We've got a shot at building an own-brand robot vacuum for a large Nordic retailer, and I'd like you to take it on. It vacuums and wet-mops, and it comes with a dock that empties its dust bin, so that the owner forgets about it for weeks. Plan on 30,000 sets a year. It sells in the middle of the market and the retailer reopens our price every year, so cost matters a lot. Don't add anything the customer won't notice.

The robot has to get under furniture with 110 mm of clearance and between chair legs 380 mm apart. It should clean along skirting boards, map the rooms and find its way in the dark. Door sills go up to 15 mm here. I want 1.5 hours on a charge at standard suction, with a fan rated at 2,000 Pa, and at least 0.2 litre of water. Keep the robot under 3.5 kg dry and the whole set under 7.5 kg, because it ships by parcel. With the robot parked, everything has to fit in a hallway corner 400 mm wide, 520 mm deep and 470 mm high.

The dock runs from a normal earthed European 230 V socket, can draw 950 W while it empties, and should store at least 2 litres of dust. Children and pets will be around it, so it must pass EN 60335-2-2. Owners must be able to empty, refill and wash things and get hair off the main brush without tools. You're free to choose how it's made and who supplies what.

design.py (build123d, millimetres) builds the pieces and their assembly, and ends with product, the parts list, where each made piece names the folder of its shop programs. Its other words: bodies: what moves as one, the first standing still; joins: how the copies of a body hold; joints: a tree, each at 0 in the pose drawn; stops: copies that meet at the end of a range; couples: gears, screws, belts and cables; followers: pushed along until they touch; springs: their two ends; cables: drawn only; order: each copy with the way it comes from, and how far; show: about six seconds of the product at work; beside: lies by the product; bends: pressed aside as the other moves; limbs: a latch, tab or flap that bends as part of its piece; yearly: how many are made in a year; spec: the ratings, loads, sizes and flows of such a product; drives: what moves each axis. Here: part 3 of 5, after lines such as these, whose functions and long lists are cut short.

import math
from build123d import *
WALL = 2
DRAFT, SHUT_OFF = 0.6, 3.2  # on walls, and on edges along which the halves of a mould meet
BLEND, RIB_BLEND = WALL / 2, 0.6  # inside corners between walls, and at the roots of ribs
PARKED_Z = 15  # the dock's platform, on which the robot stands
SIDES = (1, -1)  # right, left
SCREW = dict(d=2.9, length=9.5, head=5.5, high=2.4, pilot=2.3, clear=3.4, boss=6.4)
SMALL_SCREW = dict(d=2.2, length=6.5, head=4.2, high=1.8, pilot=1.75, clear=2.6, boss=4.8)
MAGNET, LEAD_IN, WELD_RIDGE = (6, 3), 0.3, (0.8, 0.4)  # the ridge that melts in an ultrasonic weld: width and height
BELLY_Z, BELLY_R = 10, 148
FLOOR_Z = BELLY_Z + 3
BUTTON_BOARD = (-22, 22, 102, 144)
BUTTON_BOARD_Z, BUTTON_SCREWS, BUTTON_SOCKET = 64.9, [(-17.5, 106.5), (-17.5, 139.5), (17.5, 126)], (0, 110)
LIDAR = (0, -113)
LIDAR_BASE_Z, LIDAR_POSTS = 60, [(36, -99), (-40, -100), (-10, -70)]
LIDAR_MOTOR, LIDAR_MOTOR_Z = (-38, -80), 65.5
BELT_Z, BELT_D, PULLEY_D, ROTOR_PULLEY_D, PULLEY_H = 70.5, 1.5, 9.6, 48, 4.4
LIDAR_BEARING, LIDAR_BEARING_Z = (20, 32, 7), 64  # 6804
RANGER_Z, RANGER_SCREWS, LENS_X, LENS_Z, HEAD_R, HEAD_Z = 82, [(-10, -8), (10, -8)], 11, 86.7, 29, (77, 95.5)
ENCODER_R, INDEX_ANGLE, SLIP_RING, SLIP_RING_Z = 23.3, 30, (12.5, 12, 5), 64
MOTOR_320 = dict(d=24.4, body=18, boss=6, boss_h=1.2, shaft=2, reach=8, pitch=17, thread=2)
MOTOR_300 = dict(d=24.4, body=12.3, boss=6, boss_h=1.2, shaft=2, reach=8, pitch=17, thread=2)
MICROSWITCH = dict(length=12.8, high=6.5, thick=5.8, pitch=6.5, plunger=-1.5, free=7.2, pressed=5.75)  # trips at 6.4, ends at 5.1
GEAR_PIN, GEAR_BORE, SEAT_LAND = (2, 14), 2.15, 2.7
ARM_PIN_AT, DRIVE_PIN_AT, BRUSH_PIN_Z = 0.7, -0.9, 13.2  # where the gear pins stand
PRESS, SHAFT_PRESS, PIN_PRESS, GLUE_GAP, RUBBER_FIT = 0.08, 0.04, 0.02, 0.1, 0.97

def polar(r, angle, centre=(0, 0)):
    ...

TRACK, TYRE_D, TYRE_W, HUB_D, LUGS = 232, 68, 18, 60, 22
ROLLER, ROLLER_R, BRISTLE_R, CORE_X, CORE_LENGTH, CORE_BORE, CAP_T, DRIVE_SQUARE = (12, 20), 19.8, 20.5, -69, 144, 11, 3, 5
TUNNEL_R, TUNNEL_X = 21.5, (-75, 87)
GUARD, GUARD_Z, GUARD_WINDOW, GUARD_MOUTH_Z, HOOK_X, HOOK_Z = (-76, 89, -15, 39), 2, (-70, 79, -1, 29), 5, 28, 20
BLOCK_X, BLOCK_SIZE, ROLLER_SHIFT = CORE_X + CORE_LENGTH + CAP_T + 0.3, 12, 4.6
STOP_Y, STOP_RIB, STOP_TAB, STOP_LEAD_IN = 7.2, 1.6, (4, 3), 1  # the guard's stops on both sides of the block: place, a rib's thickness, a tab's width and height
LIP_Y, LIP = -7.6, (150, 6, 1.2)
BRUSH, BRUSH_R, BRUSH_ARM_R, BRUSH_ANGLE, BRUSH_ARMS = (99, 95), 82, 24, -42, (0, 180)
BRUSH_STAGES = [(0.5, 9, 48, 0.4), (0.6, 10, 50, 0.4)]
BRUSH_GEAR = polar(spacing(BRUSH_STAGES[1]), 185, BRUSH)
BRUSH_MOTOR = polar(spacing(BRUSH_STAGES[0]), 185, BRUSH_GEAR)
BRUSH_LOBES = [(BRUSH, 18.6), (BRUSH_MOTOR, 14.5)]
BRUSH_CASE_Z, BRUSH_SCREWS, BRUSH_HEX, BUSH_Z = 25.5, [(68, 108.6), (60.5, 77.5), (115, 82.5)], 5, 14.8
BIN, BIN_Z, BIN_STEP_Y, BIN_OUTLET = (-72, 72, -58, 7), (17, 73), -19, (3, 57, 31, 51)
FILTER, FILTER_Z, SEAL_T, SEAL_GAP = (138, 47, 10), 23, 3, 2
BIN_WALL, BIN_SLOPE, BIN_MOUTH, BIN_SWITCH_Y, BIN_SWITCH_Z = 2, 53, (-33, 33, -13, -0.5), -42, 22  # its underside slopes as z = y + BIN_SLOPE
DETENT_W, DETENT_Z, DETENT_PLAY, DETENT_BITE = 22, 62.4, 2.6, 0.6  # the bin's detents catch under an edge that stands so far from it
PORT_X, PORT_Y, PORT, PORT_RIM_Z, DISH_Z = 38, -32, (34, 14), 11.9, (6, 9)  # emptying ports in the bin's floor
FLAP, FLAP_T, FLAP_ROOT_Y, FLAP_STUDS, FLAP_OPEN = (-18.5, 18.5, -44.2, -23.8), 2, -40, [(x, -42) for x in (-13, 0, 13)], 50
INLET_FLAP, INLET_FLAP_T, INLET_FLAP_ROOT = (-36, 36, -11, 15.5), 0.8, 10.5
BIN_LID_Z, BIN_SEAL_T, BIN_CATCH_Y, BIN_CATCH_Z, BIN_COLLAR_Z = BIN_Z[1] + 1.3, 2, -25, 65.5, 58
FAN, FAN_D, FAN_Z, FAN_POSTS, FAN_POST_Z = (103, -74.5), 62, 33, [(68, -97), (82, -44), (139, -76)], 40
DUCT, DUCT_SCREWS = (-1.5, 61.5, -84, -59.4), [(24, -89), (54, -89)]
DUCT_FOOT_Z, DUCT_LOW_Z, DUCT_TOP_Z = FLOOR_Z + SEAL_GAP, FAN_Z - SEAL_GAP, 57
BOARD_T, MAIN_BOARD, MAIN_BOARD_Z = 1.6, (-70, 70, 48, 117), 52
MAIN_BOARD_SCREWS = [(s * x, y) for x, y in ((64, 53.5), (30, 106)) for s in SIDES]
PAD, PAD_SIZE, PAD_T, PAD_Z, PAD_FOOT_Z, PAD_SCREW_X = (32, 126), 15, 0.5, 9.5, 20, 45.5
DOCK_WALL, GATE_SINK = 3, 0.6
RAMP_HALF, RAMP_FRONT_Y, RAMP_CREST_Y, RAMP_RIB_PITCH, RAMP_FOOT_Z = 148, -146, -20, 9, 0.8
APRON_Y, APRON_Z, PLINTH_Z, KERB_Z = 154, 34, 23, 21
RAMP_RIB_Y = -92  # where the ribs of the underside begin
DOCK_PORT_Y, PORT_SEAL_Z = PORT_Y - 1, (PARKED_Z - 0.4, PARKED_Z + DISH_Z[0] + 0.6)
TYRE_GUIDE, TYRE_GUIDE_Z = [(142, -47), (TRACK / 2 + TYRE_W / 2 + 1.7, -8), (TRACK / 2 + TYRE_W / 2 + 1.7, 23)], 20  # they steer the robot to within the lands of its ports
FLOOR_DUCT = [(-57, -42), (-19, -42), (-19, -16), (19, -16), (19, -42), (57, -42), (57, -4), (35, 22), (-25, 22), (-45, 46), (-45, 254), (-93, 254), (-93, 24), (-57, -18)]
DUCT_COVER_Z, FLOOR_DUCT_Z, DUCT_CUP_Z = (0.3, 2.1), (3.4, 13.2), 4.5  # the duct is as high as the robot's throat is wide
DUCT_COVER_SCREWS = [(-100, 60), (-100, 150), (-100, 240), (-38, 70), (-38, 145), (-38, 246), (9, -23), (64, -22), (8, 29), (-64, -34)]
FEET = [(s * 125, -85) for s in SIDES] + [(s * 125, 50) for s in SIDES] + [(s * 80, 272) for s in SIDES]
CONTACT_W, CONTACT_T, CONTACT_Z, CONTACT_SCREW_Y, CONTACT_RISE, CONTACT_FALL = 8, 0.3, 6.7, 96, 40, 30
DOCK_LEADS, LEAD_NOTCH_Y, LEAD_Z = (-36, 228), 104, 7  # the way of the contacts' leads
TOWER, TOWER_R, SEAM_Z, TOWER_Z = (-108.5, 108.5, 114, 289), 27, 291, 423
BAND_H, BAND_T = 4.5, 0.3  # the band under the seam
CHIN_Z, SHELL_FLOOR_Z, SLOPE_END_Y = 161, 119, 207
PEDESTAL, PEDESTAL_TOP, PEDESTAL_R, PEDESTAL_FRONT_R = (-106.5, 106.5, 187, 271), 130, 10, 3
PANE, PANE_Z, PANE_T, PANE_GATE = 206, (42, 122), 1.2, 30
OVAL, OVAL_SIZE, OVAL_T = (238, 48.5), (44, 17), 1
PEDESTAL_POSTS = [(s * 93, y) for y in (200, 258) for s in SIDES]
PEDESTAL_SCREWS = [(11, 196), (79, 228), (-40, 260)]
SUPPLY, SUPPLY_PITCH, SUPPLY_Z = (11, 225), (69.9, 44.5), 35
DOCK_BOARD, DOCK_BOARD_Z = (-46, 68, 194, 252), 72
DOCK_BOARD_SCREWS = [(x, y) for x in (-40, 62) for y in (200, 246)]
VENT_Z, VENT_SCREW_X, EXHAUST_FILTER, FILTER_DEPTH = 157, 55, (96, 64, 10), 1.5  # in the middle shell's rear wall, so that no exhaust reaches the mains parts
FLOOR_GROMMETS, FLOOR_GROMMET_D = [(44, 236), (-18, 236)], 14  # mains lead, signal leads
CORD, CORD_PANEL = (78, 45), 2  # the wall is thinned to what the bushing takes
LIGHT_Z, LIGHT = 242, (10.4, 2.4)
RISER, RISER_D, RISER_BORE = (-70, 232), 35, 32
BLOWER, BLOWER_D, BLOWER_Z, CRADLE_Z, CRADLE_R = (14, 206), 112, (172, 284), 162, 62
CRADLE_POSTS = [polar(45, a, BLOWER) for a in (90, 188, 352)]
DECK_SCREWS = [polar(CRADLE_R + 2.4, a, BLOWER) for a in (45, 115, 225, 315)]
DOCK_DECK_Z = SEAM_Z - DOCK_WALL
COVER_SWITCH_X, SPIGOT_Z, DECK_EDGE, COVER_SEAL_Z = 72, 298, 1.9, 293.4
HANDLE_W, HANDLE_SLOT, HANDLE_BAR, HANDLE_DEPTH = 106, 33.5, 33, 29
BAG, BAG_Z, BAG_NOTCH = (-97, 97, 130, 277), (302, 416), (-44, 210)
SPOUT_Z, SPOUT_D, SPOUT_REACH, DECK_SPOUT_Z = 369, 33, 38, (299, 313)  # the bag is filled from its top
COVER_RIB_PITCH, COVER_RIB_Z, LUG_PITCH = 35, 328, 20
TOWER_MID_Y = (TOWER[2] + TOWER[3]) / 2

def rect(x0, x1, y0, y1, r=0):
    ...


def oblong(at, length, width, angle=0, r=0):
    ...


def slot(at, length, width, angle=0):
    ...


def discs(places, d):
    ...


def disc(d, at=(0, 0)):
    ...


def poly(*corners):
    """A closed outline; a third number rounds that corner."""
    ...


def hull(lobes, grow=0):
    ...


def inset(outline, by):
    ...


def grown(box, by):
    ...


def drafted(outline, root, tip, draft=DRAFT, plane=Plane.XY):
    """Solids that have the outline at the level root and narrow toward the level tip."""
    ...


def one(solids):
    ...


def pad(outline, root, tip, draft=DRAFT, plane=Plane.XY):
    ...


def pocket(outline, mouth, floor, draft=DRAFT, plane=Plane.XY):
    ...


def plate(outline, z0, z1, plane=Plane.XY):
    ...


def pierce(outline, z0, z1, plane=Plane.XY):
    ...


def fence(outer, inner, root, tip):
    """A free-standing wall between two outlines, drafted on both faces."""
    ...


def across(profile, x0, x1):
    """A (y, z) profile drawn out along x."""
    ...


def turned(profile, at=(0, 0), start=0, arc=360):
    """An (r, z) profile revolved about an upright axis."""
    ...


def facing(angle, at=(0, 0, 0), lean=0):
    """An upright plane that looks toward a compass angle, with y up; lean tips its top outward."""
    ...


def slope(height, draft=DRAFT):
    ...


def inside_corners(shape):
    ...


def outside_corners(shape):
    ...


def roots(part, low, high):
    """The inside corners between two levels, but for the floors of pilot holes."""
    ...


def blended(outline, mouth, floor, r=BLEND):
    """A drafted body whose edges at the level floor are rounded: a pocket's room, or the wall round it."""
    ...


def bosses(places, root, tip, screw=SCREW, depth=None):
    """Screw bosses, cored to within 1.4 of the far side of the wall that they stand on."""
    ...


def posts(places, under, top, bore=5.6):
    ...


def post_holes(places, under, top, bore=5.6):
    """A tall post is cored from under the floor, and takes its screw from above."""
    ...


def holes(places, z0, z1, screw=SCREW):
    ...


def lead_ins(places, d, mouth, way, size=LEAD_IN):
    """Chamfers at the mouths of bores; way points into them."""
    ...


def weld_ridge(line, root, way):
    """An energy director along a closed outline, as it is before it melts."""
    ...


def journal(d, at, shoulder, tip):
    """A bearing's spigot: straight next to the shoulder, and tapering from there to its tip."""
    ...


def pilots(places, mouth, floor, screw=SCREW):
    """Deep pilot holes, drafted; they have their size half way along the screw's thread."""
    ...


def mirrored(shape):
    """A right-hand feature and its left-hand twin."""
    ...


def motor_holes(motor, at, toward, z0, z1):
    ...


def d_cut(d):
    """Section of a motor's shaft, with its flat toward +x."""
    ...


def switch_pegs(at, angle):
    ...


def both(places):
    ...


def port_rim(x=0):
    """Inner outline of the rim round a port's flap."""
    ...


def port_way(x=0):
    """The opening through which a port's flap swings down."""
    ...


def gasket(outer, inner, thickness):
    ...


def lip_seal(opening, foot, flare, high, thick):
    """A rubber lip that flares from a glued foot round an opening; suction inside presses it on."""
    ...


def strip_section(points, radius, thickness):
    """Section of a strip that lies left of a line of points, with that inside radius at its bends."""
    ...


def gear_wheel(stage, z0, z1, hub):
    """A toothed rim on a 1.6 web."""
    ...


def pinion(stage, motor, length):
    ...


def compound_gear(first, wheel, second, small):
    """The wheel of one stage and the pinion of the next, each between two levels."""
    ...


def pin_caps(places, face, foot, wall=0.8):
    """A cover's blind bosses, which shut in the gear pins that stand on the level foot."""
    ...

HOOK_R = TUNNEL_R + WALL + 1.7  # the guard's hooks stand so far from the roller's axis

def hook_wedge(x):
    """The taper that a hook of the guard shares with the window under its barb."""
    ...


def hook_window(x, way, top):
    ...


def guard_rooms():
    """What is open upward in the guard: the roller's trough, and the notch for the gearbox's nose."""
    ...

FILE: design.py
def make_roller_guard():
    floor, (y, z), (x0, x1, rear, front) = GUARD_Z + WALL, ROLLER, GUARD
    mouth = GUARD_WINDOW[3]
    with BuildPart() as guard:
        pad(rect(*GUARD, 4), BELLY_Z, GUARD_Z)
        add(across(poly((rear - 0.1, GUARD_Z + 1.4), (rear - 0.1, GUARD_Z - 0.1), (rear + 2.2, GUARD_Z - 0.1)), -99, 99), mode=Mode.SUBTRACT)
        add(across(poly((mouth - 4, GUARD_Z - 0.1), (front + 0.1, BELLY_Z - 1.4), (front + 0.1, GUARD_Z - 0.1)), -99, 99), mode=Mode.SUBTRACT)  # a sill or a carpet lifts the head by this slope
        pierce(rect(*GUARD_WINDOW[:2], y, front), GUARD_Z - 1, GUARD_MOUTH_Z)  # crumbs pass between the two skids
        add(guard_rooms(), mode=Mode.SUBTRACT)
        pad(rect(x0 + 1, x1 - 1, LIP_Y - LIP[2] - 1.6, LIP_Y - LIP[2] + 0.02), floor, BELLY_Z)
        pierce([rect(*GUARD_WINDOW), rect(-LIP[0] / 2 + 2.9, LIP[0] / 2 + 3.1, LIP_Y - LIP[2], LIP_Y + 0.1)], GUARD_Z, GUARD_MOUTH_Z + 1.2)
        pad(rect(TUNNEL_X[1] - 1.9, TUNNEL_X[1] + 0.6, y - 6, y + 6), floor, z - BLOCK_SIZE / 2 - 0.05)  # carries the idle end's block
        wall_x, tab_z = TUNNEL_X[1], BELLY_Z + STOP_TAB[1]
        pad([oblong(((BLOCK_X + wall_x) / 2, y + s * (STOP_Y + STOP_RIB / 2)), wall_x - BLOCK_X - 2 * WALL - 0.2, STOP_RIB) for s in SIDES], floor, z)  # ribs between block and end wall keep the roller in its drive
        chamfer(guard.edges().filter_by(Axis.Y).group_by(Axis.Z)[-1], STOP_LEAD_IN)
        pad([rect(wall_x + 0.2, x1, y + s * STOP_Y, y + s * (STOP_Y + STOP_TAB[0])) for s in SIDES], BELLY_Z, tab_z)  # with the tabs outside that wall they locate the guard
        chamfer(guard.edges().filter_by(Axis.Y).filter_by_position(Axis.Z, tab_z - 0.1, tab_z + 0.1).group_by(Axis.X)[0], STOP_LEAD_IN)
        hook = [(0.1, BELLY_Z), (0, HOOK_Z - 0.15), (-0.9, HOOK_Z + 0.75), (-0.9, HOOK_Z + 1.1), (0.3, HOOK_Z + 3.2), (1.1, HOOK_Z + 3.2), (1.4, BELLY_Z)]
        for x in (s * HOOK_X for s in SIDES):  # snap hooks, each with a window under its barb; a pull of 10 N on each lets it go
            for way in SIDES:
                add(across(poly(*[(y + way * (HOOK_R + u), v) for u, v in hook]), x - 5, x + 5) & hook_wedge(x))
                add(hook_window(x, way, BELLY_Z), mode=Mode.SUBTRACT)
    return guard.part


def make_guard_lip():
    return gasket(oblong((0, 0), *LIP[:2]), None, LIP[2])


# ---------------------------------------------------------------- side brush

BRUSH_HUB_Z, TUFT_Z = (3.5, 10.5), 7.6


def hexagon(across_flats):
    return poly(*[polar(across_flats / math.sqrt(3), a) for a in range(0, 360, 60)])


def make_side_brush_pinion():
    return pinion(BRUSH_STAGES[0], MOTOR_320, 3.8)


def make_side_brush_first_gear():
    return compound_gear(BRUSH_STAGES[0], (21.8, 25), BRUSH_STAGES[1], (16.55, 21.8))


def make_side_brush_output_gear():
    low = BUSH_Z + 2.1
    with BuildPart() as gear:
        gear_wheel(BRUSH_STAGES[1], low + 0.3, 21.3, 8)
        plate(disc(8), low, low + 0.3)
        pad(disc(5.95), low, BRUSH_HUB_Z[1])
        pad(hexagon(BRUSH_HEX), BRUSH_HUB_Z[1], BRUSH_HUB_Z[0] + 2.7)
        pad(disc(4), 21.3, BRUSH_CASE_Z + 1.8)
        pilots([(0, 0)], BRUSH_HUB_Z[0] + 2.7, low + 2.4, SMALL_SCREW)
    return gear.part


def make_side_brush_gear_cover():
    top = BRUSH_CASE_Z + WALL
    with BuildPart() as cover:
        plate([hull(BRUSH_LOBES, -0.14), discs(BRUSH_SCREWS, SMALL_SCREW["boss"] + 0.6)], BRUSH_CASE_Z, top)
        fence(hull(BRUSH_LOBES, -1.9), hull(BRUSH_LOBES, -2.9), BRUSH_CASE_Z, BRUSH_CASE_Z - 1)
        pin_caps([BRUSH_GEAR], BRUSH_CASE_Z - 0.35, BRUSH_PIN_Z)
        pierce(disc(4.15, BRUSH), BRUSH_CASE_Z - 1, top)
        lead_ins([BRUSH], 4.15, BRUSH_CASE_Z, 1)
        motor_holes(MOTOR_320, BRUSH_MOTOR, BRUSH_GEAR, BRUSH_CASE_Z, top)
        holes(BRUSH_SCREWS, BRUSH_CASE_Z, top, SMALL_SCREW)
    return cover.part


def make_side_brush_hub():
    low, high = BRUSH_HUB_Z
    with BuildPart() as hub:
        add(turned(poly((0, low + 1), (3, low + 1), (3, low), (7, low), (11, TUFT_Z - 1.1), (11, high - 0.8), (9.2, high - 0.8), (9.2, TUFT_Z), (6.2, low + 2), (4.8, low + 2),
                        (4.7, high), (0, high))))
        for angle in BRUSH_ARMS:  # an arm with a groove for each tuft
            plate(oblong(polar((BRUSH_ARM_R + 10) / 2, angle), BRUSH_ARM_R - 10, 5, angle), TUFT_Z - 1.1, TUFT_Z + 1.6)
            pierce(oblong(polar(BRUSH_ARM_R - 4, angle), 12.2, 2.5, angle), TUFT_Z, high)
        pierce(hexagon(BRUSH_HEX + 0.1), high, low + 2.5)
        holes([(0, 0)], low, high, SMALL_SCREW)
    return hub.part


def make_tuft():
    """As the floor bends it."""
    root, knee = BRUSH_ARM_R - 10, BRUSH_ARM_R + 0.5
    side = poly((root, TUFT_Z), (knee, TUFT_Z), (BRUSH_R, 0), (BRUSH_R, 1.4), (knee, TUFT_Z + 1.4), (root, TUFT_Z + 1.4))
    with BuildPart() as tuft:
        plate(side, -5, 5, Plane.XZ)
        add(drafted(poly((root, -1.2), (knee, -1.2), (BRUSH_R, -3.5), (BRUSH_R, 3.5), (knee, 1.2), (root, 1.2)), 0, 12, 0), mode=Mode.INTERSECT)
    return tuft.part


# ---------------------------------------------------------------- lidar

INDEX = polar(ENCODER_R, INDEX_ANGLE, LIDAR)
INDEX_SIZE = (8, 5)


def make_lidar_base():
    top, (bore, _, wide) = LIDAR_BASE_Z + WALL, LIDAR_BEARING
    with BuildPart() as base:
        plate([disc(60, LIDAR), hull([(LIDAR, 22), (LIDAR_MOTOR, 14.6)])] + [hull([(LIDAR, 9), (at, 4.5)]) for at in LIDAR_POSTS], LIDAR_BASE_Z, top)
        pad(disc(29, LIDAR_MOTOR), top, LIDAR_MOTOR_Z + WALL, 1)
        pocket(disc(25.2, LIDAR_MOTOR), LIDAR_BASE_Z, LIDAR_MOTOR_Z)
        motor_holes(MOTOR_300, LIDAR_MOTOR, LIDAR, LIDAR_MOTOR_Z, LIDAR_MOTOR_Z + WALL)
        pad(disc(bore + 3, LIDAR), top, LIDAR_BEARING_Z, 2)
        journal(bore - GLUE_GAP / 2, LIDAR, LIDAR_BEARING_Z, LIDAR_BEARING_Z + wide)
        pocket(disc(bore - 3.6, LIDAR), LIDAR_BASE_Z, LIDAR_BEARING_Z + wide - SEAT_LAND)
        pierce(disc(SLIP_RING[0] + 2 * GLUE_GAP, LIDAR), LIDAR_BASE_Z, LIDAR_BEARING_Z + wide)
        pierce([oblong(polar(19, 65, LIDAR), 26, 3.4, 65), oblong(INDEX, INDEX_SIZE[0] + GLUE_GAP, INDEX_SIZE[1] + GLUE_GAP, INDEX_ANGLE)], LIDAR_BASE_Z, top)  # lead slot, index sensor
        holes(LIDAR_POSTS, LIDAR_BASE_Z, top)
        plate(discs(LIDAR_POSTS[:2], 8.8), LIDAR_BASE_Z - 1.2, LIDAR_BASE_Z)  # collars centre it on two of its posts
        pocket(discs(LIDAR_POSTS[:2], SCREW["boss"] + 0.8), LIDAR_BASE_Z - 1.2, LIDAR_BASE_Z, 14)
    return base.part


def belt_groove(pitch_d):
    """Corners of a V groove for the belt, from below."""
    r, deep = pitch_d / 2, BELT_D / 2 / math.sin(math.radians(30))
    rim, floor = r + 0.7, r - BELT_D / 2 - 0.1
    half = lambda at: (at - r + deep) * math.tan(math.radians(30))
    return [(rim, BELT_Z - half(rim)), (floor, BELT_Z - half(floor)), (floor, BELT_Z + half(floor)), (rim, BELT_Z + half(rim))]


def make_lidar_rotor():
    seat, shoulder = LIDAR_BEARING[1] / 2 + GLUE_GAP / 4, LIDAR_BEARING_Z + LIDAR_BEARING[2]
    roof, foot, groove = HEAD_Z[0], BELT_Z - PULLEY_H / 2, belt_groove(ROTOR_PULLEY_D)
    rim, spigot = groove[0][0], HEAD_R - 1.5 - 1.5 * GLUE_GAP
    with BuildPart() as rotor:
        add(turned(poly((0, roof), (seat - 1.4, roof), (seat - 1.3, shoulder), (seat, shoulder), (seat, shoulder - SEAT_LAND), (seat + 0.12, LIDAR_BEARING_Z),
                        (seat + 1.6, LIDAR_BEARING_Z), (seat + 1.8, roof), (21.9, roof), (22, foot), (rim, foot), *groove, (rim, roof - 1), (HEAD_R, roof - 1), (HEAD_R, roof),
                        (spigot, roof), (spigot, roof + WALL - 0.5), (spigot - 0.5, roof + WALL), (0, roof + WALL))))
        plate([oblong(polar(ENCODER_R, a), 1.4, 4.6 if a else 2.3, a) for a in range(0, 360, 24)], foot - 3, foot)  # encoder teeth; the narrow one marks zero
        bosses(RANGER_SCREWS, roof + WALL, RANGER_Z, SMALL_SCREW, 6)
        pierce(disc(SLIP_RING[2] + 2 * GLUE_GAP), roof, roof + WALL)
    return rotor.part


def make_lidar_hood():
    low, high = HEAD_Z
    with BuildPart() as hood:
        add(turned(poly((HEAD_R - 1.5, low), (HEAD_R, low), (HEAD_R - 0.2, high, 1.5), (0, high), (0, high - 1.5), (HEAD_R - 1.7, high - 1.5, RIB_BLEND), (HEAD_R - 1.5, low + WALL))))
        pierce(discs([(s * LENS_X, LENS_Z) for s in SIDES], 7.4), -20, -HEAD_R - 1, Plane.XZ)
    return hood.part


def make_lidar_pulley():
    low, groove = BELT_Z - PULLEY_H / 2, belt_groove(PULLEY_D)
    with BuildPart() as pulley:
        add(turned(poly((0, low), (groove[0][0], low), *groove, (groove[0][0], low + PULLEY_H), (0, low + PULLEY_H))))
        pierce(d_cut(MOTOR_300["shaft"] - SHAFT_PRESS), low, low + PULLEY_H)
        lead_ins([(0, 0)], MOTOR_300["shaft"] - SHAFT_PRESS, low, 1)
    return pulley.part


# ---------------------------------------------------------------- bin and fan duct

def bin_outline(by=0):
    return rect(*grown(BIN, -by), 4.6 - by)


FILTER_Y = BIN[2] + 7


def bin_room(by):
    """The bin, or the room within a wall of that thickness."""
    low, step = BIN_Z[0] + by, BIN_STEP_Y - by
    rise = BIN_SLOPE + by * math.sqrt(2)
    lead = 2.8 + 0.45 * by  # the lower edges are bevelled to slip past switch and seal
    side = poly((BIN[2] + lead - 20, low + 22), (BIN[2] + lead, low), (step - 0.12, low), (step, step + rise, BLEND + by), (20, 20 + rise), (20, 90), (BIN[2] + lead - 20, 90))
    front = poly(*[(s * x, z) for s in SIDES for x, z in [(BIN[1] - lead, low), (BIN[1] - lead + 20, low + 22), (BIN[1] - lead + 20, 90)][::s]])
    body = one(drafted(bin_outline(by), BIN_Z[1], BIN_Z[0])) & across(side, -90, 90) & one(drafted(front, -90, 90, 0, Plane.XZ))
    return body.fillet(BLEND + BIN_WALL - by, outside_corners(body).filter_by_position(Axis.Z, 0, BIN_Z[1] - 1))

def make_bin():
    wide, _, thick = FILTER
    x0, x1, z0, z1 = BIN_OUTLET
    floor = BIN_Z[0] + BIN_WALL
    with BuildPart() as room:
        add(bin_room(BIN_WALL))
        pocket([rect(s * (wide / 2 - 3), s * BIN[1], y, y + 2) for s in SIDES for y in (FILTER_Y - 2, FILTER_Y + thick)], floor, BIN_Z[1] - 5)  # the filter's guides
        pocket(rect(-72, 72, FILTER_Y + 3.3, FILTER_Y + 4.7), floor, FILTER_Z)  # and its sill
        fillet(outside_corners(room.part).filter_by_position(Axis.Z, 0, BIN_Z[1] - 6), RIB_BLEND)
    with BuildPart() as tub:
        add(bin_room(0))
        pad(oblong((0, BIN_CATCH_Y), 2 * BIN[1] + 2.6, 16), BIN_Z[1], BIN_CATCH_Z)  # ledges for the lid's catches
        for x in (s * PORT_X for s in SIDES):  # the dock empties it through two ports in the floor, and the air comes in by the mouth
            fence(inset(port_rim(x), -1.6), port_rim(x), BIN_Z[0] + 0.5, PORT_RIM_Z)
            pierce([oblong((x, PORT_Y), *PORT, r=2), discs([(x + u, v) for u, v in FLAP_STUDS], 2.5)], BIN_Z[0], floor)
        pad(disc(3.6, (0, PORT_Y)), BIN_Z[0], PORT_RIM_Z)  # stub for the sprue
        fillet(inside_corners(tub.part).filter_by_position(Axis.Z, 0, BIN_Z[0] + 0.5), 0.4)
        add(room.part, mode=Mode.SUBTRACT)
        pierce(rect(*BIN_MOUTH, 2), 30, 62)
        pierce(rect(x0, x1, z0, z1, 2), -BIN[2] + 1, -BIN[2] - 3, Plane.XZ)
    return tub.part


def make_port_flap():
    """Shut by its own spring and by the robot's suction; the dock's suction opens it."""
    seat, floor = BIN_Z[0], BIN_Z[0] + BIN_WALL
    with BuildPart() as flap:
        plate(rect(*FLAP, 2), seat - FLAP_T, seat + 0.1)
        add([turned(poly((0, seat), (1.2, seat), (1.2, floor), (1.8, floor), (0.8, floor + 2), (0, floor + 2)), at) for at in FLAP_STUDS])  # barbed studs
    return flap.part


def make_bin_port_seal():
    return gasket(inset(port_rim(), -2.4), port_way(), FLOOR_Z - DISH_Z[1])


def mouth_seat():
    """The bin's sloping floor, with its origin amid the mouth."""
    y = (BIN_MOUTH[2] + BIN_MOUTH[3]) / 2
    return Plane((0, y, y + BIN_SLOPE + BIN_WALL * math.sqrt(2)), x_dir=(1, 0, 0), z_dir=(0, -1, 1))


def make_inlet_flap():
    """Glued along its upper edge; the air lifts it, and it falls shut."""
    return gasket(rect(*INLET_FLAP, 2), None, INLET_FLAP_T)


def bin_lid_wedges(top):
    """The tapers that catches and detents share with the room over their barbs."""
    lean = slope(top - BIN_LID_Z, SHUT_OFF)
    return drafted(rect(0, 99, BIN_CATCH_Y - 7 - lean, BIN_CATCH_Y + 7 + lean), top, 50, SHUT_OFF) + drafted(rect(-DETENT_W / 2 - lean, DETENT_W / 2 + lean, -99, 99), top, 50, SHUT_OFF)


def catch_window(foot):
    edge, top = BIN[1], BIN_LID_Z + WALL
    side = poly((edge - 0.1, top), (edge + 1.62, top), (edge + 1.6, foot), (edge - 0.1 + slope(top - foot, SHUT_OFF), foot))
    return one(drafted(side, -99, 99, 0, Plane.XZ)) & bin_lid_wedges(top)[0]


def make_bin_lid():
    low, edge, catch, keeper = BIN_LID_Z, BIN[1], BIN_CATCH_Z, FILTER_Z + FILTER[1]
    hook = poly((edge + 1.6, low), (edge + 1.5, catch), (edge + 0.6, catch), (edge + 0.6, catch - 0.5), (edge + 1.8, catch - 2.8), (edge + 2.7, catch - 2.8), (edge + 2.9, low))
    grips = [oblong((0, -18 + s * 11.5), 44, 14, r=4) for s in SIDES]
    catch_wedge, detent_wedge = bin_lid_wedges(low)
    with BuildPart() as lid:
        plate([bin_outline(-1), oblong((0, BIN_CATCH_Y), 2 * edge + 8.4, 24, r=2)], low, low + WALL)
        fence(bin_outline(BIN_WALL + 0.2), bin_outline(BIN_WALL + 1.6), low, keeper)
        pad(oblong((0, FILTER_Y + FILTER[2] / 2), 2 * edge - 6, 1.5), low, keeper)  # closes on the filter's edge
        add([blended(inset(grip, -1.6), low, low - 9, BLEND + 1.6) for grip in grips])  # finger wells
        fillet(roots(lid.part, low, low), 0.4)
        add([blended(grip, low + WALL, low - 7.4) for grip in grips], mode=Mode.SUBTRACT)
        add(mirrored(catch_window(low)), mode=Mode.SUBTRACT)
        add(mirrored(one(drafted(hook, -BIN_CATCH_Y - 8, -BIN_CATCH_Y + 8, 0, Plane.XZ)) & catch_wedge))  # catches, lifted with a finger
        tip = DETENT_PLAY + DETENT_BITE
        detent = [(0.85, low), (1.1, DETENT_Z - 3), (2.1, DETENT_Z - 3), (tip, DETENT_Z - 1), (tip, DETENT_Z - DETENT_BITE), (DETENT_PLAY - 0.2, DETENT_Z + 0.2), (DETENT_PLAY - 0.32, low)]
        for side, way in zip(BIN[2:], (-1, 1)):  # two detents hold the bin down on its seals; a pull of 20 N lifts it out
            plate(rect(-DETENT_W / 2 - 0.2, DETENT_W / 2 + 0.2, side, side + way * (DETENT_PLAY - 0.32)), low, low + WALL)
            add(across(poly(*[(side + way * u, v) for u, v in detent]), -DETENT_W, DETENT_W) & detent_wedge)
    return lid.part


def make_bin_seal():
    return gasket(bin_outline(-1), bin_outline(BIN_WALL + 0.1), BIN_SEAL_T)


def duct_low(by=0):
    _, x1, y0, y1 = grown(DUCT, -by)
    return rect(x1 - 10, FAN[0], y0, y1) + disc(42 - 2 * by, FAN)


FAN_INLET = 30
DUCT_FACE = facing(90, (0, DUCT[3], DUCT_FOOT_Z), -DRAFT)


def duct_mouth(grow=0):
    x0, x1, z0, z1 = BIN_OUTLET
    return rect(*grown((-x1, -x0, z0 - DUCT_FOOT_Z, z1 - DUCT_FOOT_Z), grow), 2 + grow)


def make_fan_duct():
    with BuildPart() as duct:
        pad(rect(*DUCT, 3), DUCT_FOOT_Z, DUCT_TOP_Z)
        pad(duct_low(), DUCT_FOOT_Z, DUCT_LOW_Z)
        plate([hull([((x, y), 3.8), ((x, DUCT[2]), 3.8)]) & rect(-99, 99, -99, DUCT[2] + 1) for x, y in DUCT_SCREWS], DUCT_LOW_Z - WALL, DUCT_LOW_Z)
        add([blended(rect(*grown(DUCT, -WALL), 1.6), DUCT_FOOT_Z, DUCT_TOP_Z - WALL), blended(duct_low(WALL), DUCT_FOOT_Z, DUCT_LOW_Z - WALL)], mode=Mode.SUBTRACT)
        pierce(disc(FAN_INLET, FAN), DUCT_LOW_Z - WALL, DUCT_LOW_Z)
        pierce(duct_mouth(), 1, -WALL - 1, DUCT_FACE)
        holes(DUCT_SCREWS, DUCT_LOW_Z - WALL, DUCT_LOW_Z)
    return duct.part


def make_duct_seal():
    return gasket(duct_mouth(3.2), duct_mouth(), SEAL_T)


def make_duct_floor_seal():
    with BuildSketch() as band:
        add(rect(*grown(DUCT, 1), 4) + duct_low(-1))
        add(rect(*grown(DUCT, -WALL - 1), 1.5) + duct_low(WALL + 1), mode=Mode.SUBTRACT)
        fillet(band.vertices().filter_by_position(Axis.X, DUCT[1] + 5, FAN[0] - 5), 3)
    return gasket(band.sketch, None, SEAL_T)


def make_fan_seal():
    return gasket(disc(FAN_INLET + 10), disc(FAN_INLET), SEAL_T)


def circuit_board(box, screws, screw):
    with BuildPart() as board:
        plate(rect(*box, 3), 0, BOARD_T)
        holes(screws, 0, BOARD_T, screw)
    return board.part


def make_main_board():
    return circuit_board(MAIN_BOARD, MAIN_BOARD_SCREWS, SCREW)


def make_button_board():
    return circuit_board(BUTTON_BOARD, BUTTON_SCREWS, SMALL_SCREW)


# ---------------------------------------------------------------- dock

def ramp_outline(by=0):
    right = [(RAMP_HALF, RAMP_FRONT_Y, 25), (RAMP_HALF, 68, 200), (TOWER[1], 150, 70), (TOWER[1], TOWER[3], TOWER_R)]
    outline = poly(*right, *[(-x, y, r) for x, y, r in right[::-1]])
    return inset(outline, by) if by else outline


def ramp_z(y):
    return 2 + (PARKED_Z - 2) * (y - RAMP_FRONT_Y) / (RAMP_CREST_Y - RAMP_FRONT_Y)


def floor_duct(grow=0):
    return inset(poly(*[(x, y, 5) for x, y in FLOOR_DUCT]), -grow) if grow else poly(*[(x, y, 5) for x, y in FLOOR_DUCT])


def make_ramp():
    t, back = DOCK_WALL, TOWER[3] + 5
    treads = [p for y in range(RAMP_FRONT_Y + 7, RAMP_CREST_Y - 3, RAMP_RIB_PITCH) for p in ((y - 1, ramp_z(y - 1)), (y, ramp_z(y) - 0.7), (y + 0.6, ramp_z(y + 0.6)))]
    apron = [(APRON_Y, PARKED_Z), (APRON_Y + 2, 25), (APRON_Y + 21, APRON_Z), (PEDESTAL[2] + 0.6, APRON_Z), (PEDESTAL[2] + 0.8, PLINTH_Z)]
    top = poly((RAMP_FRONT_Y - 2, 0), (RAMP_FRONT_Y - 2, ramp_z(RAMP_FRONT_Y - 2)), *treads, (RAMP_CREST_Y, PARKED_Z), *apron, (back, PLINTH_Z), (back, 0))
    under_apron = [(APRON_Y + t + 1.8, 23, 4), (APRON_Y + 21.5, APRON_Z - t, 4), (PEDESTAL[2] + 0.6 - t, APRON_Z - t, 2), (PEDESTAL[2] + 0.8 - t, PLINTH_Z - t, 2), (back, PLINTH_Z - t), (back, -9)]
    under = poly((RAMP_FRONT_Y - 2, -9), (RAMP_FRONT_Y - 2, -0.6), (RAMP_CREST_Y, PARKED_Z - t, 50), (APRON_Y + t - 0.4, PARKED_Z - t, 2), *under_apron)
    edge, roof = FLOOR_DUCT_Z
    duct_roof = poly((-50, -9), (-50, roof), (APRON_Y + t - 0.4, roof, 2), *under_apron)
    cradle = [(y, PARKED_Z + TYRE_D / 2 - math.sqrt((TYRE_D / 2 + 0.2) ** 2 - y ** 2)) for y in (6, 11, 16)]
    guide = poly(*TYRE_GUIDE, *[(x + 2.5, y) for x, y in TYRE_GUIDE[::-1]])
    ports = [oblong((s * PORT_X, DOCK_PORT_Y), *PORT, r=2) for s in SIDES]
    chock = [(10, PARKED_Z), (17, 17.5), (23, KERB_Z)]
    kerb = poly((-22, 14), (-13, PARKED_Z + 1), (-7, 14), (8, 14), *chock, (APRON_Y + 2, KERB_Z), (APRON_Y + 2, 14))
    plan = one(drafted(ramp_outline(), RAMP_FOOT_Z, 40))
    ribs = [rect(x - 0.9, x + 0.9, RAMP_RIB_Y, -3) for x in (-100, -50, 0, 50, 100)] + [rect(x - 0.9, x + 0.9, y, 290) for x, y in ((0, 20), (60, 5))]
    ribs += [rect(-150, 150, -60, -58.2), rect(-47, 150, 76, 77.8), rect(-47, 110, 218, 219.8)] + [rect(k * 115, k * 116.8, RAMP_RIB_Y, 110) for k in SIDES]
    with BuildPart() as room:  # the hollow underside
        pad(ramp_outline(t - slope(5)), -5, 40)
        add(across(under, -160, 160), mode=Mode.INTERSECT)
        fillet(outside_corners(room.part).filter_by_position(Axis.Z, -4, 40), t / 2)
        pocket(floor_duct(2.3), 33, edge)  # floor duct from the ports to the riser
        fillet(outside_corners(room.part).filter_by_position(Axis.Z, edge, 40), BLEND)
        pocket(ribs, 36, edge, 0.55)
        fillet(outside_corners(room.part).filter_by_position(Axis.Z, edge + 0.1, 40), RIB_BLEND)
        pad([oblong((DOCK_LEADS[0], 219), 5, 8), oblong((0, LEAD_NOTCH_Y), 8, 3)], 0, LEAD_Z + 1.6)  # notches that hold the contacts' leads
    with BuildPart() as ramp:
        add(across(top, -160, 160) & plan)
        add((across(kerb, -160, 160) & plan).cut(*drafted(ramp_outline(3.2), KERB_Z + 1, 13)))  # kerbs
        for x in (s * (TRACK / 2 + k) for s in SIDES for k in (-6, 0, 6)):  # wheel chocks
            add(across(poly((3, 14), (3, PARKED_Z - 0.1), *cradle, (27, cradle[-1][1]), (38, PARKED_Z), (38, 14)), x - 2, x + 2) & one(drafted(rect(x - 1, x + 1, 0, 50), 14, 25)))
        add(mirrored(one(drafted(guide, 8, TYRE_GUIDE_Z)) & across(poly((-50, 8), (-50, 15), (-26, TYRE_GUIDE_Z), (30, TYRE_GUIDE_Z), (30, 8)), 0, 160)))  # tyre guides
        pad(floor_duct(2.3) & rect(-70, 70, -50, RAMP_CREST_Y + 1), 8, PARKED_Z)  # level seats of the two ports
        pocket(rect(125, 160, 45, 71), KERB_Z + 1, PARKED_Z + 0.4, 30)  # scoop in which a tuft of the side brush lies
        add(room.part, mode=Mode.SUBTRACT)
        duct = one(drafted(floor_duct(), edge, 33)) & across(duct_roof, -160, 160)
        add(duct.fillet(BLEND, outside_corners(duct).filter_by_position(Axis.Z, edge + 1, 40)), mode=Mode.SUBTRACT)
        for x, y in DUCT_COVER_SCREWS:
            bosses([(x, y)], (PARKED_Z if y < APRON_Y else PLINTH_Z) - t, DUCT_CUP_Z, SMALL_SCREW, 5.6)
        pierce(ports, 10, 20)  # the caster rolls between them
        pierce([inset(port, -2.8) for port in ports], PORT_SEAL_Z[0], 20)
        pad(disc(RISER_D + 4.4, RISER), PLINTH_Z - 1, PLINTH_Z + 10)
        pocket(disc(RISER_D + 0.2, RISER), PLINTH_Z + 10, PLINTH_Z)
        pierce(disc(RISER_BORE, RISER), PLINTH_Z - t - 0.5, PLINTH_Z + 1)
        pad(discs(PEDESTAL_SCREWS, SCREW["boss"] + 0.2), PLINTH_Z - 1, PLINTH_Z - 10.5)
        pierce(discs(PEDESTAL_SCREWS, SCREW["pilot"]), PLINTH_Z, PLINTH_Z - 9)
        pierce([rect(s * PAD[0] - 5, s * PAD[0] + 5, 107, 135, 1) for s in SIDES], 10, 20)  # the contacts rise through here
        bosses([(s * PAD[0], CONTACT_SCREW_Y) for s in SIDES], PARKED_Z - t, CONTACT_Z + CONTACT_T, SMALL_SCREW, 6.9)
        pierce(disc(8, DOCK_LEADS), PLINTH_Z - t - 0.5, PLINTH_Z + 1)
        pierce(disc(10, SUPPLY), PLINTH_Z - GATE_SINK, PLINTH_Z + 1)  # room for the stub of the pedestal's sprue
        for x, y in FEET:
            roof = (ramp_z(y) if y < RAMP_CREST_Y else PARKED_Z if y < APRON_Y else PLINTH_Z) - 1.6
            pad([oblong((x, y), 11, 1.8, a) for a in (0, 90)], roof, 3)
    return ramp.part


def make_duct_cover():
    low, high = DUCT_COVER_Z
    with BuildPart() as cover:  # it unscrews, so that a blockage can be cleared
        plate(floor_duct(4.5), low, high)
        fence(floor_duct(-0.15), floor_duct(-1.4), high, FLOOR_DUCT_Z[0] + 0.6)
        pad(discs(DUCT_COVER_SCREWS, 7.6), low, DUCT_CUP_Z)
        pocket(discs(DUCT_COVER_SCREWS, 5), low, DUCT_CUP_Z - 1.6)
        holes(DUCT_COVER_SCREWS, low, DUCT_CUP_Z, SMALL_SCREW)
    return cover.part


def make_duct_cover_seal():
    return gasket(floor_duct(3), floor_duct(), 2)


def make_port_seal():
    return lip_seal(oblong((0, 0), *PORT, r=2), 2.6, 3, PORT_SEAL_Z[1] - PORT_SEAL_Z[0], 1.2)


def chin(rise=0):
    """All that lies above the underside of the middle tier."""
    front = TOWER[2]
    return across(poly((front - 2, CHIN_Z + 12 + rise), (front + 4, CHIN_Z - 1.5 + rise, 10), (SLOPE_END_Y, SHELL_FLOOR_Z + rise, 40), (300, SHELL_FLOOR_Z + rise),
                       (300, 310), (front - 2, 310)), -120, 120)


def pedestal_outline(by=0):
    x0, x1, y0, y1 = grown(PEDESTAL, -by)
    return poly((x0, y0, PEDESTAL_FRONT_R), (x1, y0, PEDESTAL_FRONT_R), (x1, y1, PEDESTAL_R - by), (x0, y1, PEDESTAL_R - by))


PANE_PLANE = facing(-90, (0, PEDESTAL[2], PEDESTAL_TOP), DRAFT)
OVAL_PLANE = facing(0, (PEDESTAL[1] - slope(PEDESTAL_TOP - OVAL[1]), *OVAL), DRAFT)
CORD_PLANE = facing(90, (CORD[0], PEDESTAL[3] - slope(PEDESTAL_TOP - CORD[1]), CORD[1]), DRAFT)
VENT_PLANE = facing(90, (0, TOWER[3] - slope(SEAM_Z - 0.8 - VENT_Z), VENT_Z), DRAFT)
VENT_SCREWS = [(s * VENT_SCREW_X, 0) for s in SIDES]
SUPPLY_SCREWS = [(SUPPLY[0] + i * SUPPLY_PITCH[0] / 2, SUPPLY[1] + k * SUPPLY_PITCH[1] / 2) for i in SIDES for k in SIDES]


def pane_outline(grow=0):
    return rect(-PANE / 2 - grow, PANE / 2 + grow, PANE_Z[0] - PEDESTAL_TOP - grow, PANE_Z[1] - PEDESTAL_TOP + grow, 3 + grow)


def make_pedestal():
    """The mains room: no opening that a user can free leads into it."""
    floor, through = PLINTH_Z + DOCK_WALL, -DOCK_WALL - 0.6
    with BuildPart() as pedestal:
        pad(pedestal_outline(), PEDESTAL_TOP, PLINTH_Z)
        add(blended(pedestal_outline(DOCK_WALL), PEDESTAL_TOP, floor, DOCK_WALL / 2), mode=Mode.SUBTRACT)
        add(chin(), mode=Mode.SUBTRACT)
        gate_room = oblong((0, PANE_Z[1] - PEDESTAL_TOP), PANE_GATE + 4, 2 * (0.2 + GATE_SINK), r=0.5)  # for the stub of the window's gate, under the chin
        pierce(pane_outline(0.2) + gate_room, -PANE_T, 5, PANE_PLANE)
        pierce(rect(-60, 60, DOCK_BOARD_Z - PEDESTAL_TOP - 10, DOCK_BOARD_Z - PEDESTAL_TOP + 20, 3), through, 5, PANE_PLANE)  # the beacons shine through here
        pierce(slot((0, 0), OVAL_SIZE[0] + 0.4, OVAL_SIZE[1] + 0.4), -OVAL_T, 5, OVAL_PLANE)  # a blind recess
        pierce(oblong((0, 0), 13, 10.8) & disc(12), through, 5, CORD_PLANE)  # for the cord
        pierce(disc(16), CORD_PANEL - DOCK_WALL, 5, CORD_PLANE)
        for feature in (posts, post_holes):
            feature(PEDESTAL_POSTS, PLINTH_Z, SHELL_FLOOR_Z, 7.4)
            feature(DOCK_BOARD_SCREWS, PLINTH_Z, DOCK_BOARD_Z)
        fillet(roots(pedestal.part, floor, floor), RIB_BLEND)
        bosses(SUPPLY_SCREWS, floor, SUPPLY_Z)
        holes(PEDESTAL_SCREWS, PLINTH_Z, floor)
        pierce([disc(RISER_D + 5, RISER), disc(8, DOCK_LEADS)], PLINTH_Z, floor)
    return pedestal.part


def vent_slots():  # too narrow for a finger
    return [slot((s * 22.5, 6.5 * k), 40, 3.5) for s in SIDES for k in range(-4, 5)]


def make_vent_cover():
    wide, high, _ = EXHAUST_FILTER
    frame = lambda by: oblong((0, 0), wide + 2 * by, high + 2 * by, r=max(by, 1))
    with BuildPart() as cover:
        plate(frame(4), WALL, 2 * WALL)
        plate(slot((0, 0), 2 * VENT_SCREW_X + 8, 8) - frame(3), 0, WALL)
        fence(frame(4), frame(2.4), WALL, 0)
        fence(frame(0), frame(-1.6), WALL, -FILTER_DEPTH)  # closes on the filter's edge
        pierce(vent_slots(), WALL, 2 * WALL)
        holes(VENT_SCREWS, 0, WALL, SMALL_SCREW)
    return cover.part


def make_dock_window():
    with BuildPart() as pane:
        plate(pane_outline(), -PANE_T, 0)
    return pane.part


def make_side_plug():
    return gasket(slot((0, 0), *OVAL_SIZE), None, OVAL_T)


def tower_outline(by=0):
    return rect(*grown(TOWER, -by), TOWER_R - by)


LIGHT_PLANE = facing(-90, (0, TOWER[2] + slope(SEAM_Z - 0.8 - LIGHT_Z), LIGHT_Z), DRAFT)


RISER_SEAL, RISER_SEAL_Z = 2, DOCK_DECK_Z - 5  # O-ring's cord, and the shoulder above the upper one


def filter_box():
    wide, high, thick = EXHAUST_FILTER
    front = VENT_PLANE.origin.Y - FILTER_DEPTH - thick - DOCK_WALL
    foot = SHELL_FLOOR_Z + DOCK_WALL - 0.5
    ribs = drafted(rect(-VENT_SCREW_X - 2.8, VENT_SCREW_X + 2.8, VENT_PLANE.origin.Y - 6.6, TOWER[3] - 2.6), foot, VENT_Z + 2.6)  # they take the cover's screws
    return one(drafted(rect(-wide / 2 - 3.6, wide / 2 + 3.6, front, TOWER[3] - 2.3), foot, VENT_Z + high / 2 + 3.2) + ribs)


def make_middle_shell():
    reveal, floor, (wide, high, thick) = SEAM_Z - 0.8, SHELL_FLOOR_Z + DOCK_WALL, EXHAUST_FILTER
    seat = -FILTER_DEPTH - thick
    with BuildPart() as shell:
        add(one(drafted(tower_outline(), reveal, SHELL_FLOOR_Z - 5)) & chin())
        underside = [f for f in shell.faces() if f.normal_at().Z < -0.1]
        edges = [e for f in underside for e in f.edges()]
        fillet([e for e in edges if sum(e.is_same(other) for other in edges) == 1], 2)
        pad(tower_outline(-BAND_T), reveal, reveal - BAND_H)
        plate(tower_outline(0.6), reveal, SEAM_Z)
        room = one(drafted(tower_outline(DOCK_WALL), SEAM_Z, SHELL_FLOOR_Z - 5)) & chin(DOCK_WALL).moved(Location((0, DOCK_WALL / 2, 0)))
        add(room.fillet(DOCK_WALL / 2, outside_corners(room).filter_by_position(Axis.Z, 0, reveal)), mode=Mode.SUBTRACT)
        add(filter_box())  # the exhaust filter's pocket, with a slotted wall behind it
        fillet(roots(shell.part, floor, VENT_Z + high), BLEND)
        pierce(tower_outline(DECK_EDGE - 0.2), DOCK_DECK_Z - 0.2, SEAM_Z)  # rebate for the deck
        pierce(slot((0, 0), LIGHT[0] + 0.2, LIGHT[1] + 0.2), -DOCK_WALL - 0.6, 2, LIGHT_PLANE)
        pad(discs(PEDESTAL_POSTS[:2], 11.6), floor + 3, SHELL_FLOOR_Z)  # level seats on the slope
        pocket(discs(PEDESTAL_POSTS[:2], 7.4), floor + 10, floor)
        holes(PEDESTAL_POSTS, SHELL_FLOOR_Z, floor)
        pad(discs(CRADLE_POSTS, 10.2), floor, CRADLE_Z - 9)  # posts of the blower's cradle
        pad(discs(CRADLE_POSTS, SCREW["boss"] + 0.2), CRADLE_Z - 9, CRADLE_Z)
        pocket(discs(CRADLE_POSTS, 6.6), SHELL_FLOOR_Z - 1, CRADLE_Z - 11)
        pierce(discs(CRADLE_POSTS, SCREW["pilot"]), CRADLE_Z, CRADLE_Z - 9.6)
        pocket(oblong((0, 0), wide + 1, high + 1), 0.5, seat, 1.3, VENT_PLANE)
        pocket(vent_slots(), seat, seat - DOCK_WALL - 0.6, 1.5, VENT_PLANE)
        pocket(rect(-wide / 2, wide / 2, VENT_PLANE.origin.Y + seat, TOWER[3] - 5), SHELL_FLOOR_Z - 1, floor)
        pocket(discs(VENT_SCREWS, SMALL_SCREW["pilot"] + 0.12), 0.5, -5.3, 1.3, VENT_PLANE)
        pad(disc(RISER_D + 7.5, RISER), floor - 0.5, floor + 5)  # the floor is airtight round the riser and the leads
        pocket(disc(RISER_D + 1.65 * RISER_SEAL, RISER), floor + 5, floor)
        lead_ins([RISER], RISER_D + 1.65 * RISER_SEAL, floor + 5, -1, 2 * LEAD_IN)
        pierce([disc(RISER_D + 0.6, RISER), discs(FLOOR_GROMMETS, FLOOR_GROMMET_D)], SHELL_FLOOR_Z - 1, floor + 2)
    return shell.part


def make_light_guide():
    with BuildPart() as guide:
        plate(slot((0, 0), *LIGHT), -DOCK_WALL, 0)
        plate(slot((0, 0), LIGHT[0] + 8, 8), -DOCK_WALL - 1.6, -DOCK_WALL)
        pad(disc(6), -DOCK_WALL - 1.6, -DOCK_WALL - 7)
        pierce(disc(3 + GLUE_GAP), -DOCK_WALL - 7, -DOCK_WALL - 2)
    return guide.part


def handle_slots():
    return [oblong((0, TOWER_MID_Y + s * (HANDLE_BAR + HANDLE_SLOT) / 2), HANDLE_W, HANDLE_SLOT, r=4) for s in SIDES]


def make_dust_cover():
    roof, inner = TOWER_Z - DOCK_WALL, TOWER[2] + DOCK_WALL
    with BuildPart() as cover:
        pad(tower_outline(), SEAM_Z, TOWER_Z)  # the sides lean inward by the draft
        fillet(cover.edges().group_by(Axis.Z)[-1], 1.5)
        add(blended(tower_outline(DOCK_WALL), SEAM_Z, roof, DOCK_WALL / 2), mode=Mode.SUBTRACT)
        pad([oblong((0, TOWER_MID_Y + s * (HANDLE_BAR / 2 - 0.9)), HANDLE_W - 9, 1.7) for s in SIDES], roof + 0.5, roof - 10)  # cheeks of the grip
        ribs = [oblong((k * COVER_RIB_PITCH, TOWER_MID_Y), 2.7, TOWER[3] - TOWER[2] - 4.4) for k in range(-2, 3)]  # they stiffen the walls against the suction
        ribs += [oblong((0, TOWER_MID_Y + k * COVER_RIB_PITCH), 2 * TOWER[1] - 4.4, 2.7) for k in range(-1, 2)]
        pad([rib - tower_outline(10.8) for rib in ribs], roof + 0.5, COVER_RIB_Z, 0.5)
        fillet(inside_corners(cover.part), RIB_BLEND)
        pierce(handle_slots(), roof - 1, TOWER_Z)
        add(across(poly((inner - 1.7, SEAM_Z - 0.1), (inner + 0.2, SEAM_Z - 0.1), (inner + 0.2, SEAM_Z + 2)), COVER_SWITCH_X - 4, COVER_SWITCH_X + 7), mode=Mode.SUBTRACT)  # lead-in for the switch
        tray = oblong((0, TOWER_MID_Y), HANDLE_W, 2 * HANDLE_SLOT + HANDLE_BAR, r=4)
        fence(inset(tray, -3.6), inset(tray, -2.2), roof, roof - 2)  # locates the tray
    return cover.part


def make_handle_tray():
    mouth, roof = oblong((0, TOWER_MID_Y), HANDLE_W, 2 * HANDLE_SLOT + HANDLE_BAR, r=4), TOWER_Z - DOCK_WALL
    with BuildPart() as tray:
        add(blended(inset(mouth, -WALL), roof - WELD_RIDGE[1], TOWER_Z - HANDLE_DEPTH, BLEND + WALL))
        add(blended(mouth, roof - WELD_RIDGE[1], TOWER_Z - HANDLE_DEPTH + WALL), mode=Mode.SUBTRACT)
        weld_ridge(inset(mouth, -WALL / 2), roof - WELD_RIDGE[1], 1)
    return tray.part


CONTACT_KNEE_Y, CONTACT_TOP = 103.5, PARKED_Z + PAD_Z


def contact_line():
    """The leaf's underside, with its crown under the charging pad."""
    bend, half = 2 * CONTACT_T + 1.4, math.radians(CONTACT_RISE + CONTACT_FALL) / 2
    crown = CONTACT_TOP - CONTACT_T - bend + bend / math.cos(half) * math.cos(math.radians(CONTACT_RISE - CONTACT_FALL) / 2)
    peak = polar((crown - CONTACT_Z) / math.sin(math.radians(CONTACT_RISE)), CONTACT_RISE, (CONTACT_KNEE_Y, CONTACT_Z))
    return [(CONTACT_SCREW_Y - 9, CONTACT_Z), (CONTACT_KNEE_Y, CONTACT_Z), peak, polar(7, -CONTACT_FALL, peak)], bend


def make_dock_contact():
    with BuildPart() as leaf:
        add(across(strip_section(*contact_line(), CONTACT_T), -CONTACT_W / 2, CONTACT_W / 2))
        holes([(0, CONTACT_SCREW_Y)], CONTACT_Z - 1, CONTACT_Z + 1, SMALL_SCREW)
    return leaf.part


def make_riser():
    with BuildPart() as tube:
        plate(disc(RISER_D) - disc(RISER_BORE), 0, DOCK_DECK_Z - PLINTH_Z - 0.5)
    return tube.part


CRADLE_FLOOR, BLOWER_BOSS, BLOWER_HEAD = CRADLE_Z + DOCK_WALL, 30, 42


def make_blower_cradle():
    with BuildPart() as cradle:
        pad(disc(2 * CRADLE_R, BLOWER), DOCK_DECK_Z, CRADLE_Z)
        pad(discs(DECK_SCREWS, SCREW["boss"] + 0.4), DOCK_DECK_Z, DOCK_DECK_Z - 11)
        pocket(disc(2 * (CRADLE_R - DOCK_WALL), BLOWER), DOCK_DECK_Z, CRADLE_FLOOR)
        pad(disc(BLOWER_BOSS + 14.4, BLOWER), CRADLE_FLOOR, BLOWER_Z[0] + 6)
        pocket(disc(BLOWER_BOSS + 10, BLOWER), BLOWER_Z[0] + 6, CRADLE_FLOOR)
        pierce(discs([polar(42, a, BLOWER) for a in (25, 58, 122, 155, 225, 270, 315)], 20), CRADLE_Z, CRADLE_FLOOR)  # exhaust
        holes(CRADLE_POSTS, CRADLE_Z, CRADLE_FLOOR)
        pierce(discs(DECK_SCREWS, SCREW["pilot"]), DOCK_DECK_Z, DOCK_DECK_Z - 9.4)
    return cradle.part


def make_lower_rubber_cup():
    r, seat = BLOWER_BOSS / 2, BLOWER_Z[0]
    grip = RUBBER_FIT * r
    with BuildPart() as cup:
        add(turned(poly((r - 5, CRADLE_FLOOR), (r + 4.8, CRADLE_FLOOR), (r + 5, seat + 6), (grip + 0.1, seat + 6), (grip, seat + 0.5), (r - 5.15, seat + 0.5))))
    return cup.part


def make_upper_rubber_cup():
    r, seat = BLOWER_D / 2, BLOWER_Z[1]
    with BuildPart() as cup:
        add(turned(poly((r - 7, DOCK_DECK_Z), (r + 3.3, DOCK_DECK_Z), (r + 3.5, seat - 8), (r + 0.1, seat - 8), (r, seat - 0.5), (r - 7.1, seat - 0.5))))
    return cup.part


SPIGOT_IN, INLET_D, INLET_FILTER = DOCK_WALL + 3.2, 70, 6
COVER_SWITCH = (COVER_SWITCH_X, TOWER[2] + DOCK_WALL + slope(SPIGOT_Z + MICROSWITCH["thick"] / 2 - SEAM_Z) + MICROSWITCH["pressed"])
COVER_LEAD, GROMMET_Z = (COVER_SWITCH_X - 18, TOWER[2] + 14), SEAM_Z - 1.5
DECK_SPRUE = (-60, 186)
INLET_PEGS = [(BLOWER[0] + x, BLOWER[1] + y) for x, y in [(0, 0), *both([(20, 0), (10, 16.5), (10, -16.5)])]]


def seal_tabs(near, far, half):
    """Eight places along the deck's edge, between two distances from the tower's outline."""
    along = [(s * 2.5 * LUG_PITCH, TOWER_MID_Y + k * (TOWER[3] - TOWER_MID_Y - (near + far) / 2), 0) for s in SIDES for k in SIDES]
    along += [(s * (TOWER[1] - (near + far) / 2), TOWER_MID_Y + k * 1.5 * LUG_PITCH, 90) for s in SIDES for k in SIDES]
    return [oblong((x, y), 2 * half, far - near, angle) for x, y, angle in along]


def tab_windows():
    """A window under each tab. Its three free sides lean, and the fourth is the spigot's wall."""
    foot, lean = DOCK_DECK_Z - 1, slope(SPIGOT_Z - DOCK_DECK_Z + 1, SHUT_OFF)
    within = one(drafted(tower_outline(SPIGOT_IN + 0.3), SPIGOT_Z + 1, foot - 1))
    return [window.cut(within) for window in drafted(seal_tabs(SPIGOT_IN - 1.3 - lean, SPIGOT_IN + 2, 4.2 + lean), foot, SPIGOT_Z, SHUT_OFF)]


def make_dock_deck():
    bars = [oblong((BLOWER[0], BLOWER[1] + 5.5 * k), INLET_D, 2) for k in range(-5, 6)] + [oblong(BLOWER, 2, INLET_D), discs(INLET_PEGS, 4)]  # no finger reaches the blower
    lugs = [oblong((k * LUG_PITCH, TOWER_MID_Y), 3, 200) for k in range(-3, 4)] + [oblong((0, TOWER_MID_Y + k * LUG_PITCH), 240, 3) for k in range(-2, 3)]
    with BuildPart() as deck:
        plate(tower_outline(DECK_EDGE), DOCK_DECK_Z, SEAM_Z)  # suction draws its edge up against the dust cover's rim
        pad([(lug & tower_outline(DOCK_WALL + 0.2)) - tower_outline(SPIGOT_IN + 1.2) for lug in lugs], SEAM_Z, COVER_SEAL_Z, 12)  # back the cover's rim and carry its seal
        fence(tower_outline(SPIGOT_IN), tower_outline(SPIGOT_IN + 1.8), SEAM_Z, SPIGOT_Z)
        plate(seal_tabs(SPIGOT_IN - 1.2, SPIGOT_IN + 1.7, 4), SPIGOT_Z, SPIGOT_Z + 1.4)  # keep the seal down when the cover is lifted
        add(tab_windows(), mode=Mode.SUBTRACT)
        pad([disc(RISER_D + 7, RISER), disc(4.6, DECK_SPRUE)], DOCK_DECK_Z, DOCK_DECK_Z - 9)  # the riser's socket, and a stub for the sprue
        pocket(disc(RISER_D + 0.4, RISER), DOCK_DECK_Z - 9, DOCK_DECK_Z)
        pocket(disc(RISER_D + 1.65 * RISER_SEAL, RISER), DOCK_DECK_Z - 9, RISER_SEAL_Z)
        pocket(disc(RISER_D + 2.2 * RISER_SEAL, RISER), DOCK_DECK_Z - 9, DOCK_DECK_Z - 7.9, 30)
        pad(disc(RISER_D + 0.3, RISER), SEAM_Z, DECK_SPOUT_Z[1])  # carries the bag's elbow, which stands on three ribs and is clocked by the tallest
        for angle, high in ((0, 3), (120, 0), (240, 0)):
            pad(oblong(polar(RISER_D / 2 + 1, angle, RISER), 4, 2, angle), SEAM_Z, DECK_SPOUT_Z[0] + high)
        pocket(disc(RISER_BORE - 0.4, RISER), DOCK_DECK_Z, DECK_SPOUT_Z[1])
        fence(disc(INLET_D + 3.6, BLOWER), disc(INLET_D + 0.2, BLOWER), SEAM_Z, SEAM_Z + 3)
        pierce(disc(INLET_D - 12, BLOWER) - bars, DOCK_DECK_Z, SEAM_Z)
        pad([oblong(polar(52, a, BLOWER), 28, 1.8, a) for a in range(0, 360, 30)], SEAM_Z, BAG_Z[0])  # ribs and pegs keep the bag off the inlet
        pad([rect(x - 0.9, x + 0.9, 140, y) for x, y in ((-88, 200), (-64, 200), (90, 266))], SEAM_Z, BAG_Z[0])
        pad(discs(INLET_PEGS, 3.4), SEAM_Z, BAG_Z[0])
        pad(rect(COVER_SWITCH_X - 5.5, COVER_SWITCH_X + 5.5, TOWER[2] + SPIGOT_IN + 1, COVER_SWITCH[1] + 1.3), SEAM_Z, SPIGOT_Z)
        plate(switch_pegs(COVER_SWITCH, 0), SPIGOT_Z, SPIGOT_Z + 3)
        pierce(disc(5, COVER_LEAD), DOCK_DECK_Z, SEAM_Z)
        pierce(disc(9, COVER_LEAD), DOCK_DECK_Z, GROMMET_Z)
        holes(DECK_SCREWS, DOCK_DECK_Z, SEAM_Z)
    return deck.part


def make_cover_seal():
    """Its lip points down: the cover slips over it, and suction spreads it."""
    high, lean = SPIGOT_Z - COVER_SEAL_Z - 0.1, 28
    with BuildPart() as seal:
        pad(tower_outline(DOCK_WALL - 0.4), 0, high, lean)
        pocket(tower_outline(DOCK_WALL + 0.4), 0, 2, lean)
        pad(tower_outline(SPIGOT_IN - 1), 2, 0, 2)
        pierce(tower_outline(SPIGOT_IN + 0.4), 0, high)
    return seal.part


def make_inlet_filter():
    return gasket(disc(INLET_D), discs([(x - BLOWER[0], y - BLOWER[1]) for x, y in INLET_PEGS], 3), INLET_FILTER)


ELBOW_LENGTH = SPOUT_Z - DECK_SPOUT_Z[0]

def elbow_bores():
    """Drawn lying, with the spout along x and the pipe along -y."""
    socket_end = SPOUT_Z - DECK_SPOUT_Z[1] - 0.2
    pipe = drafted(disc(RISER_D + 0.4), ELBOW_LENGTH, socket_end, plane=Plane.XZ) + [Plane.XZ.location * blended(disc(RISER_BORE), socket_end, 1.5 - SPOUT_D / 2)]
    return one(pipe), one(drafted(disc(SPOUT_D - 4), SPOUT_REACH, 0, plane=Plane.YZ))


def make_bag_elbow():
    r, cap, shoulder = RISER_D / 2 + 0.3, -SPOUT_D / 2 - 0.6, SPOUT_Z - DECK_SPOUT_Z[1] - 2.2
    with BuildPart() as elbow:
        add(Plane.XZ.location * turned(poly((0, cap - 0.9), (r, cap), (r, shoulder - 2), (r + 1.9, shoulder), (r + 1.9, ELBOW_LENGTH), (0, ELBOW_LENGTH))))
        plate(disc(SPOUT_D), 0, SPOUT_REACH - 1.5, Plane.YZ)
        pad(disc(SPOUT_D), SPOUT_REACH - 1.5, SPOUT_REACH, 30, Plane.YZ)
        add(list(elbow_bores()), mode=Mode.SUBTRACT)
        pocket(rect(0, 25, -1.15, 1.15), ELBOW_LENGTH, ELBOW_LENGTH - 3.2, plane=Plane.XZ)
    return elbow.part


def make_dock_board():
    return circuit_board(DOCK_BOARD, DOCK_BOARD_SCREWS, SCREW)
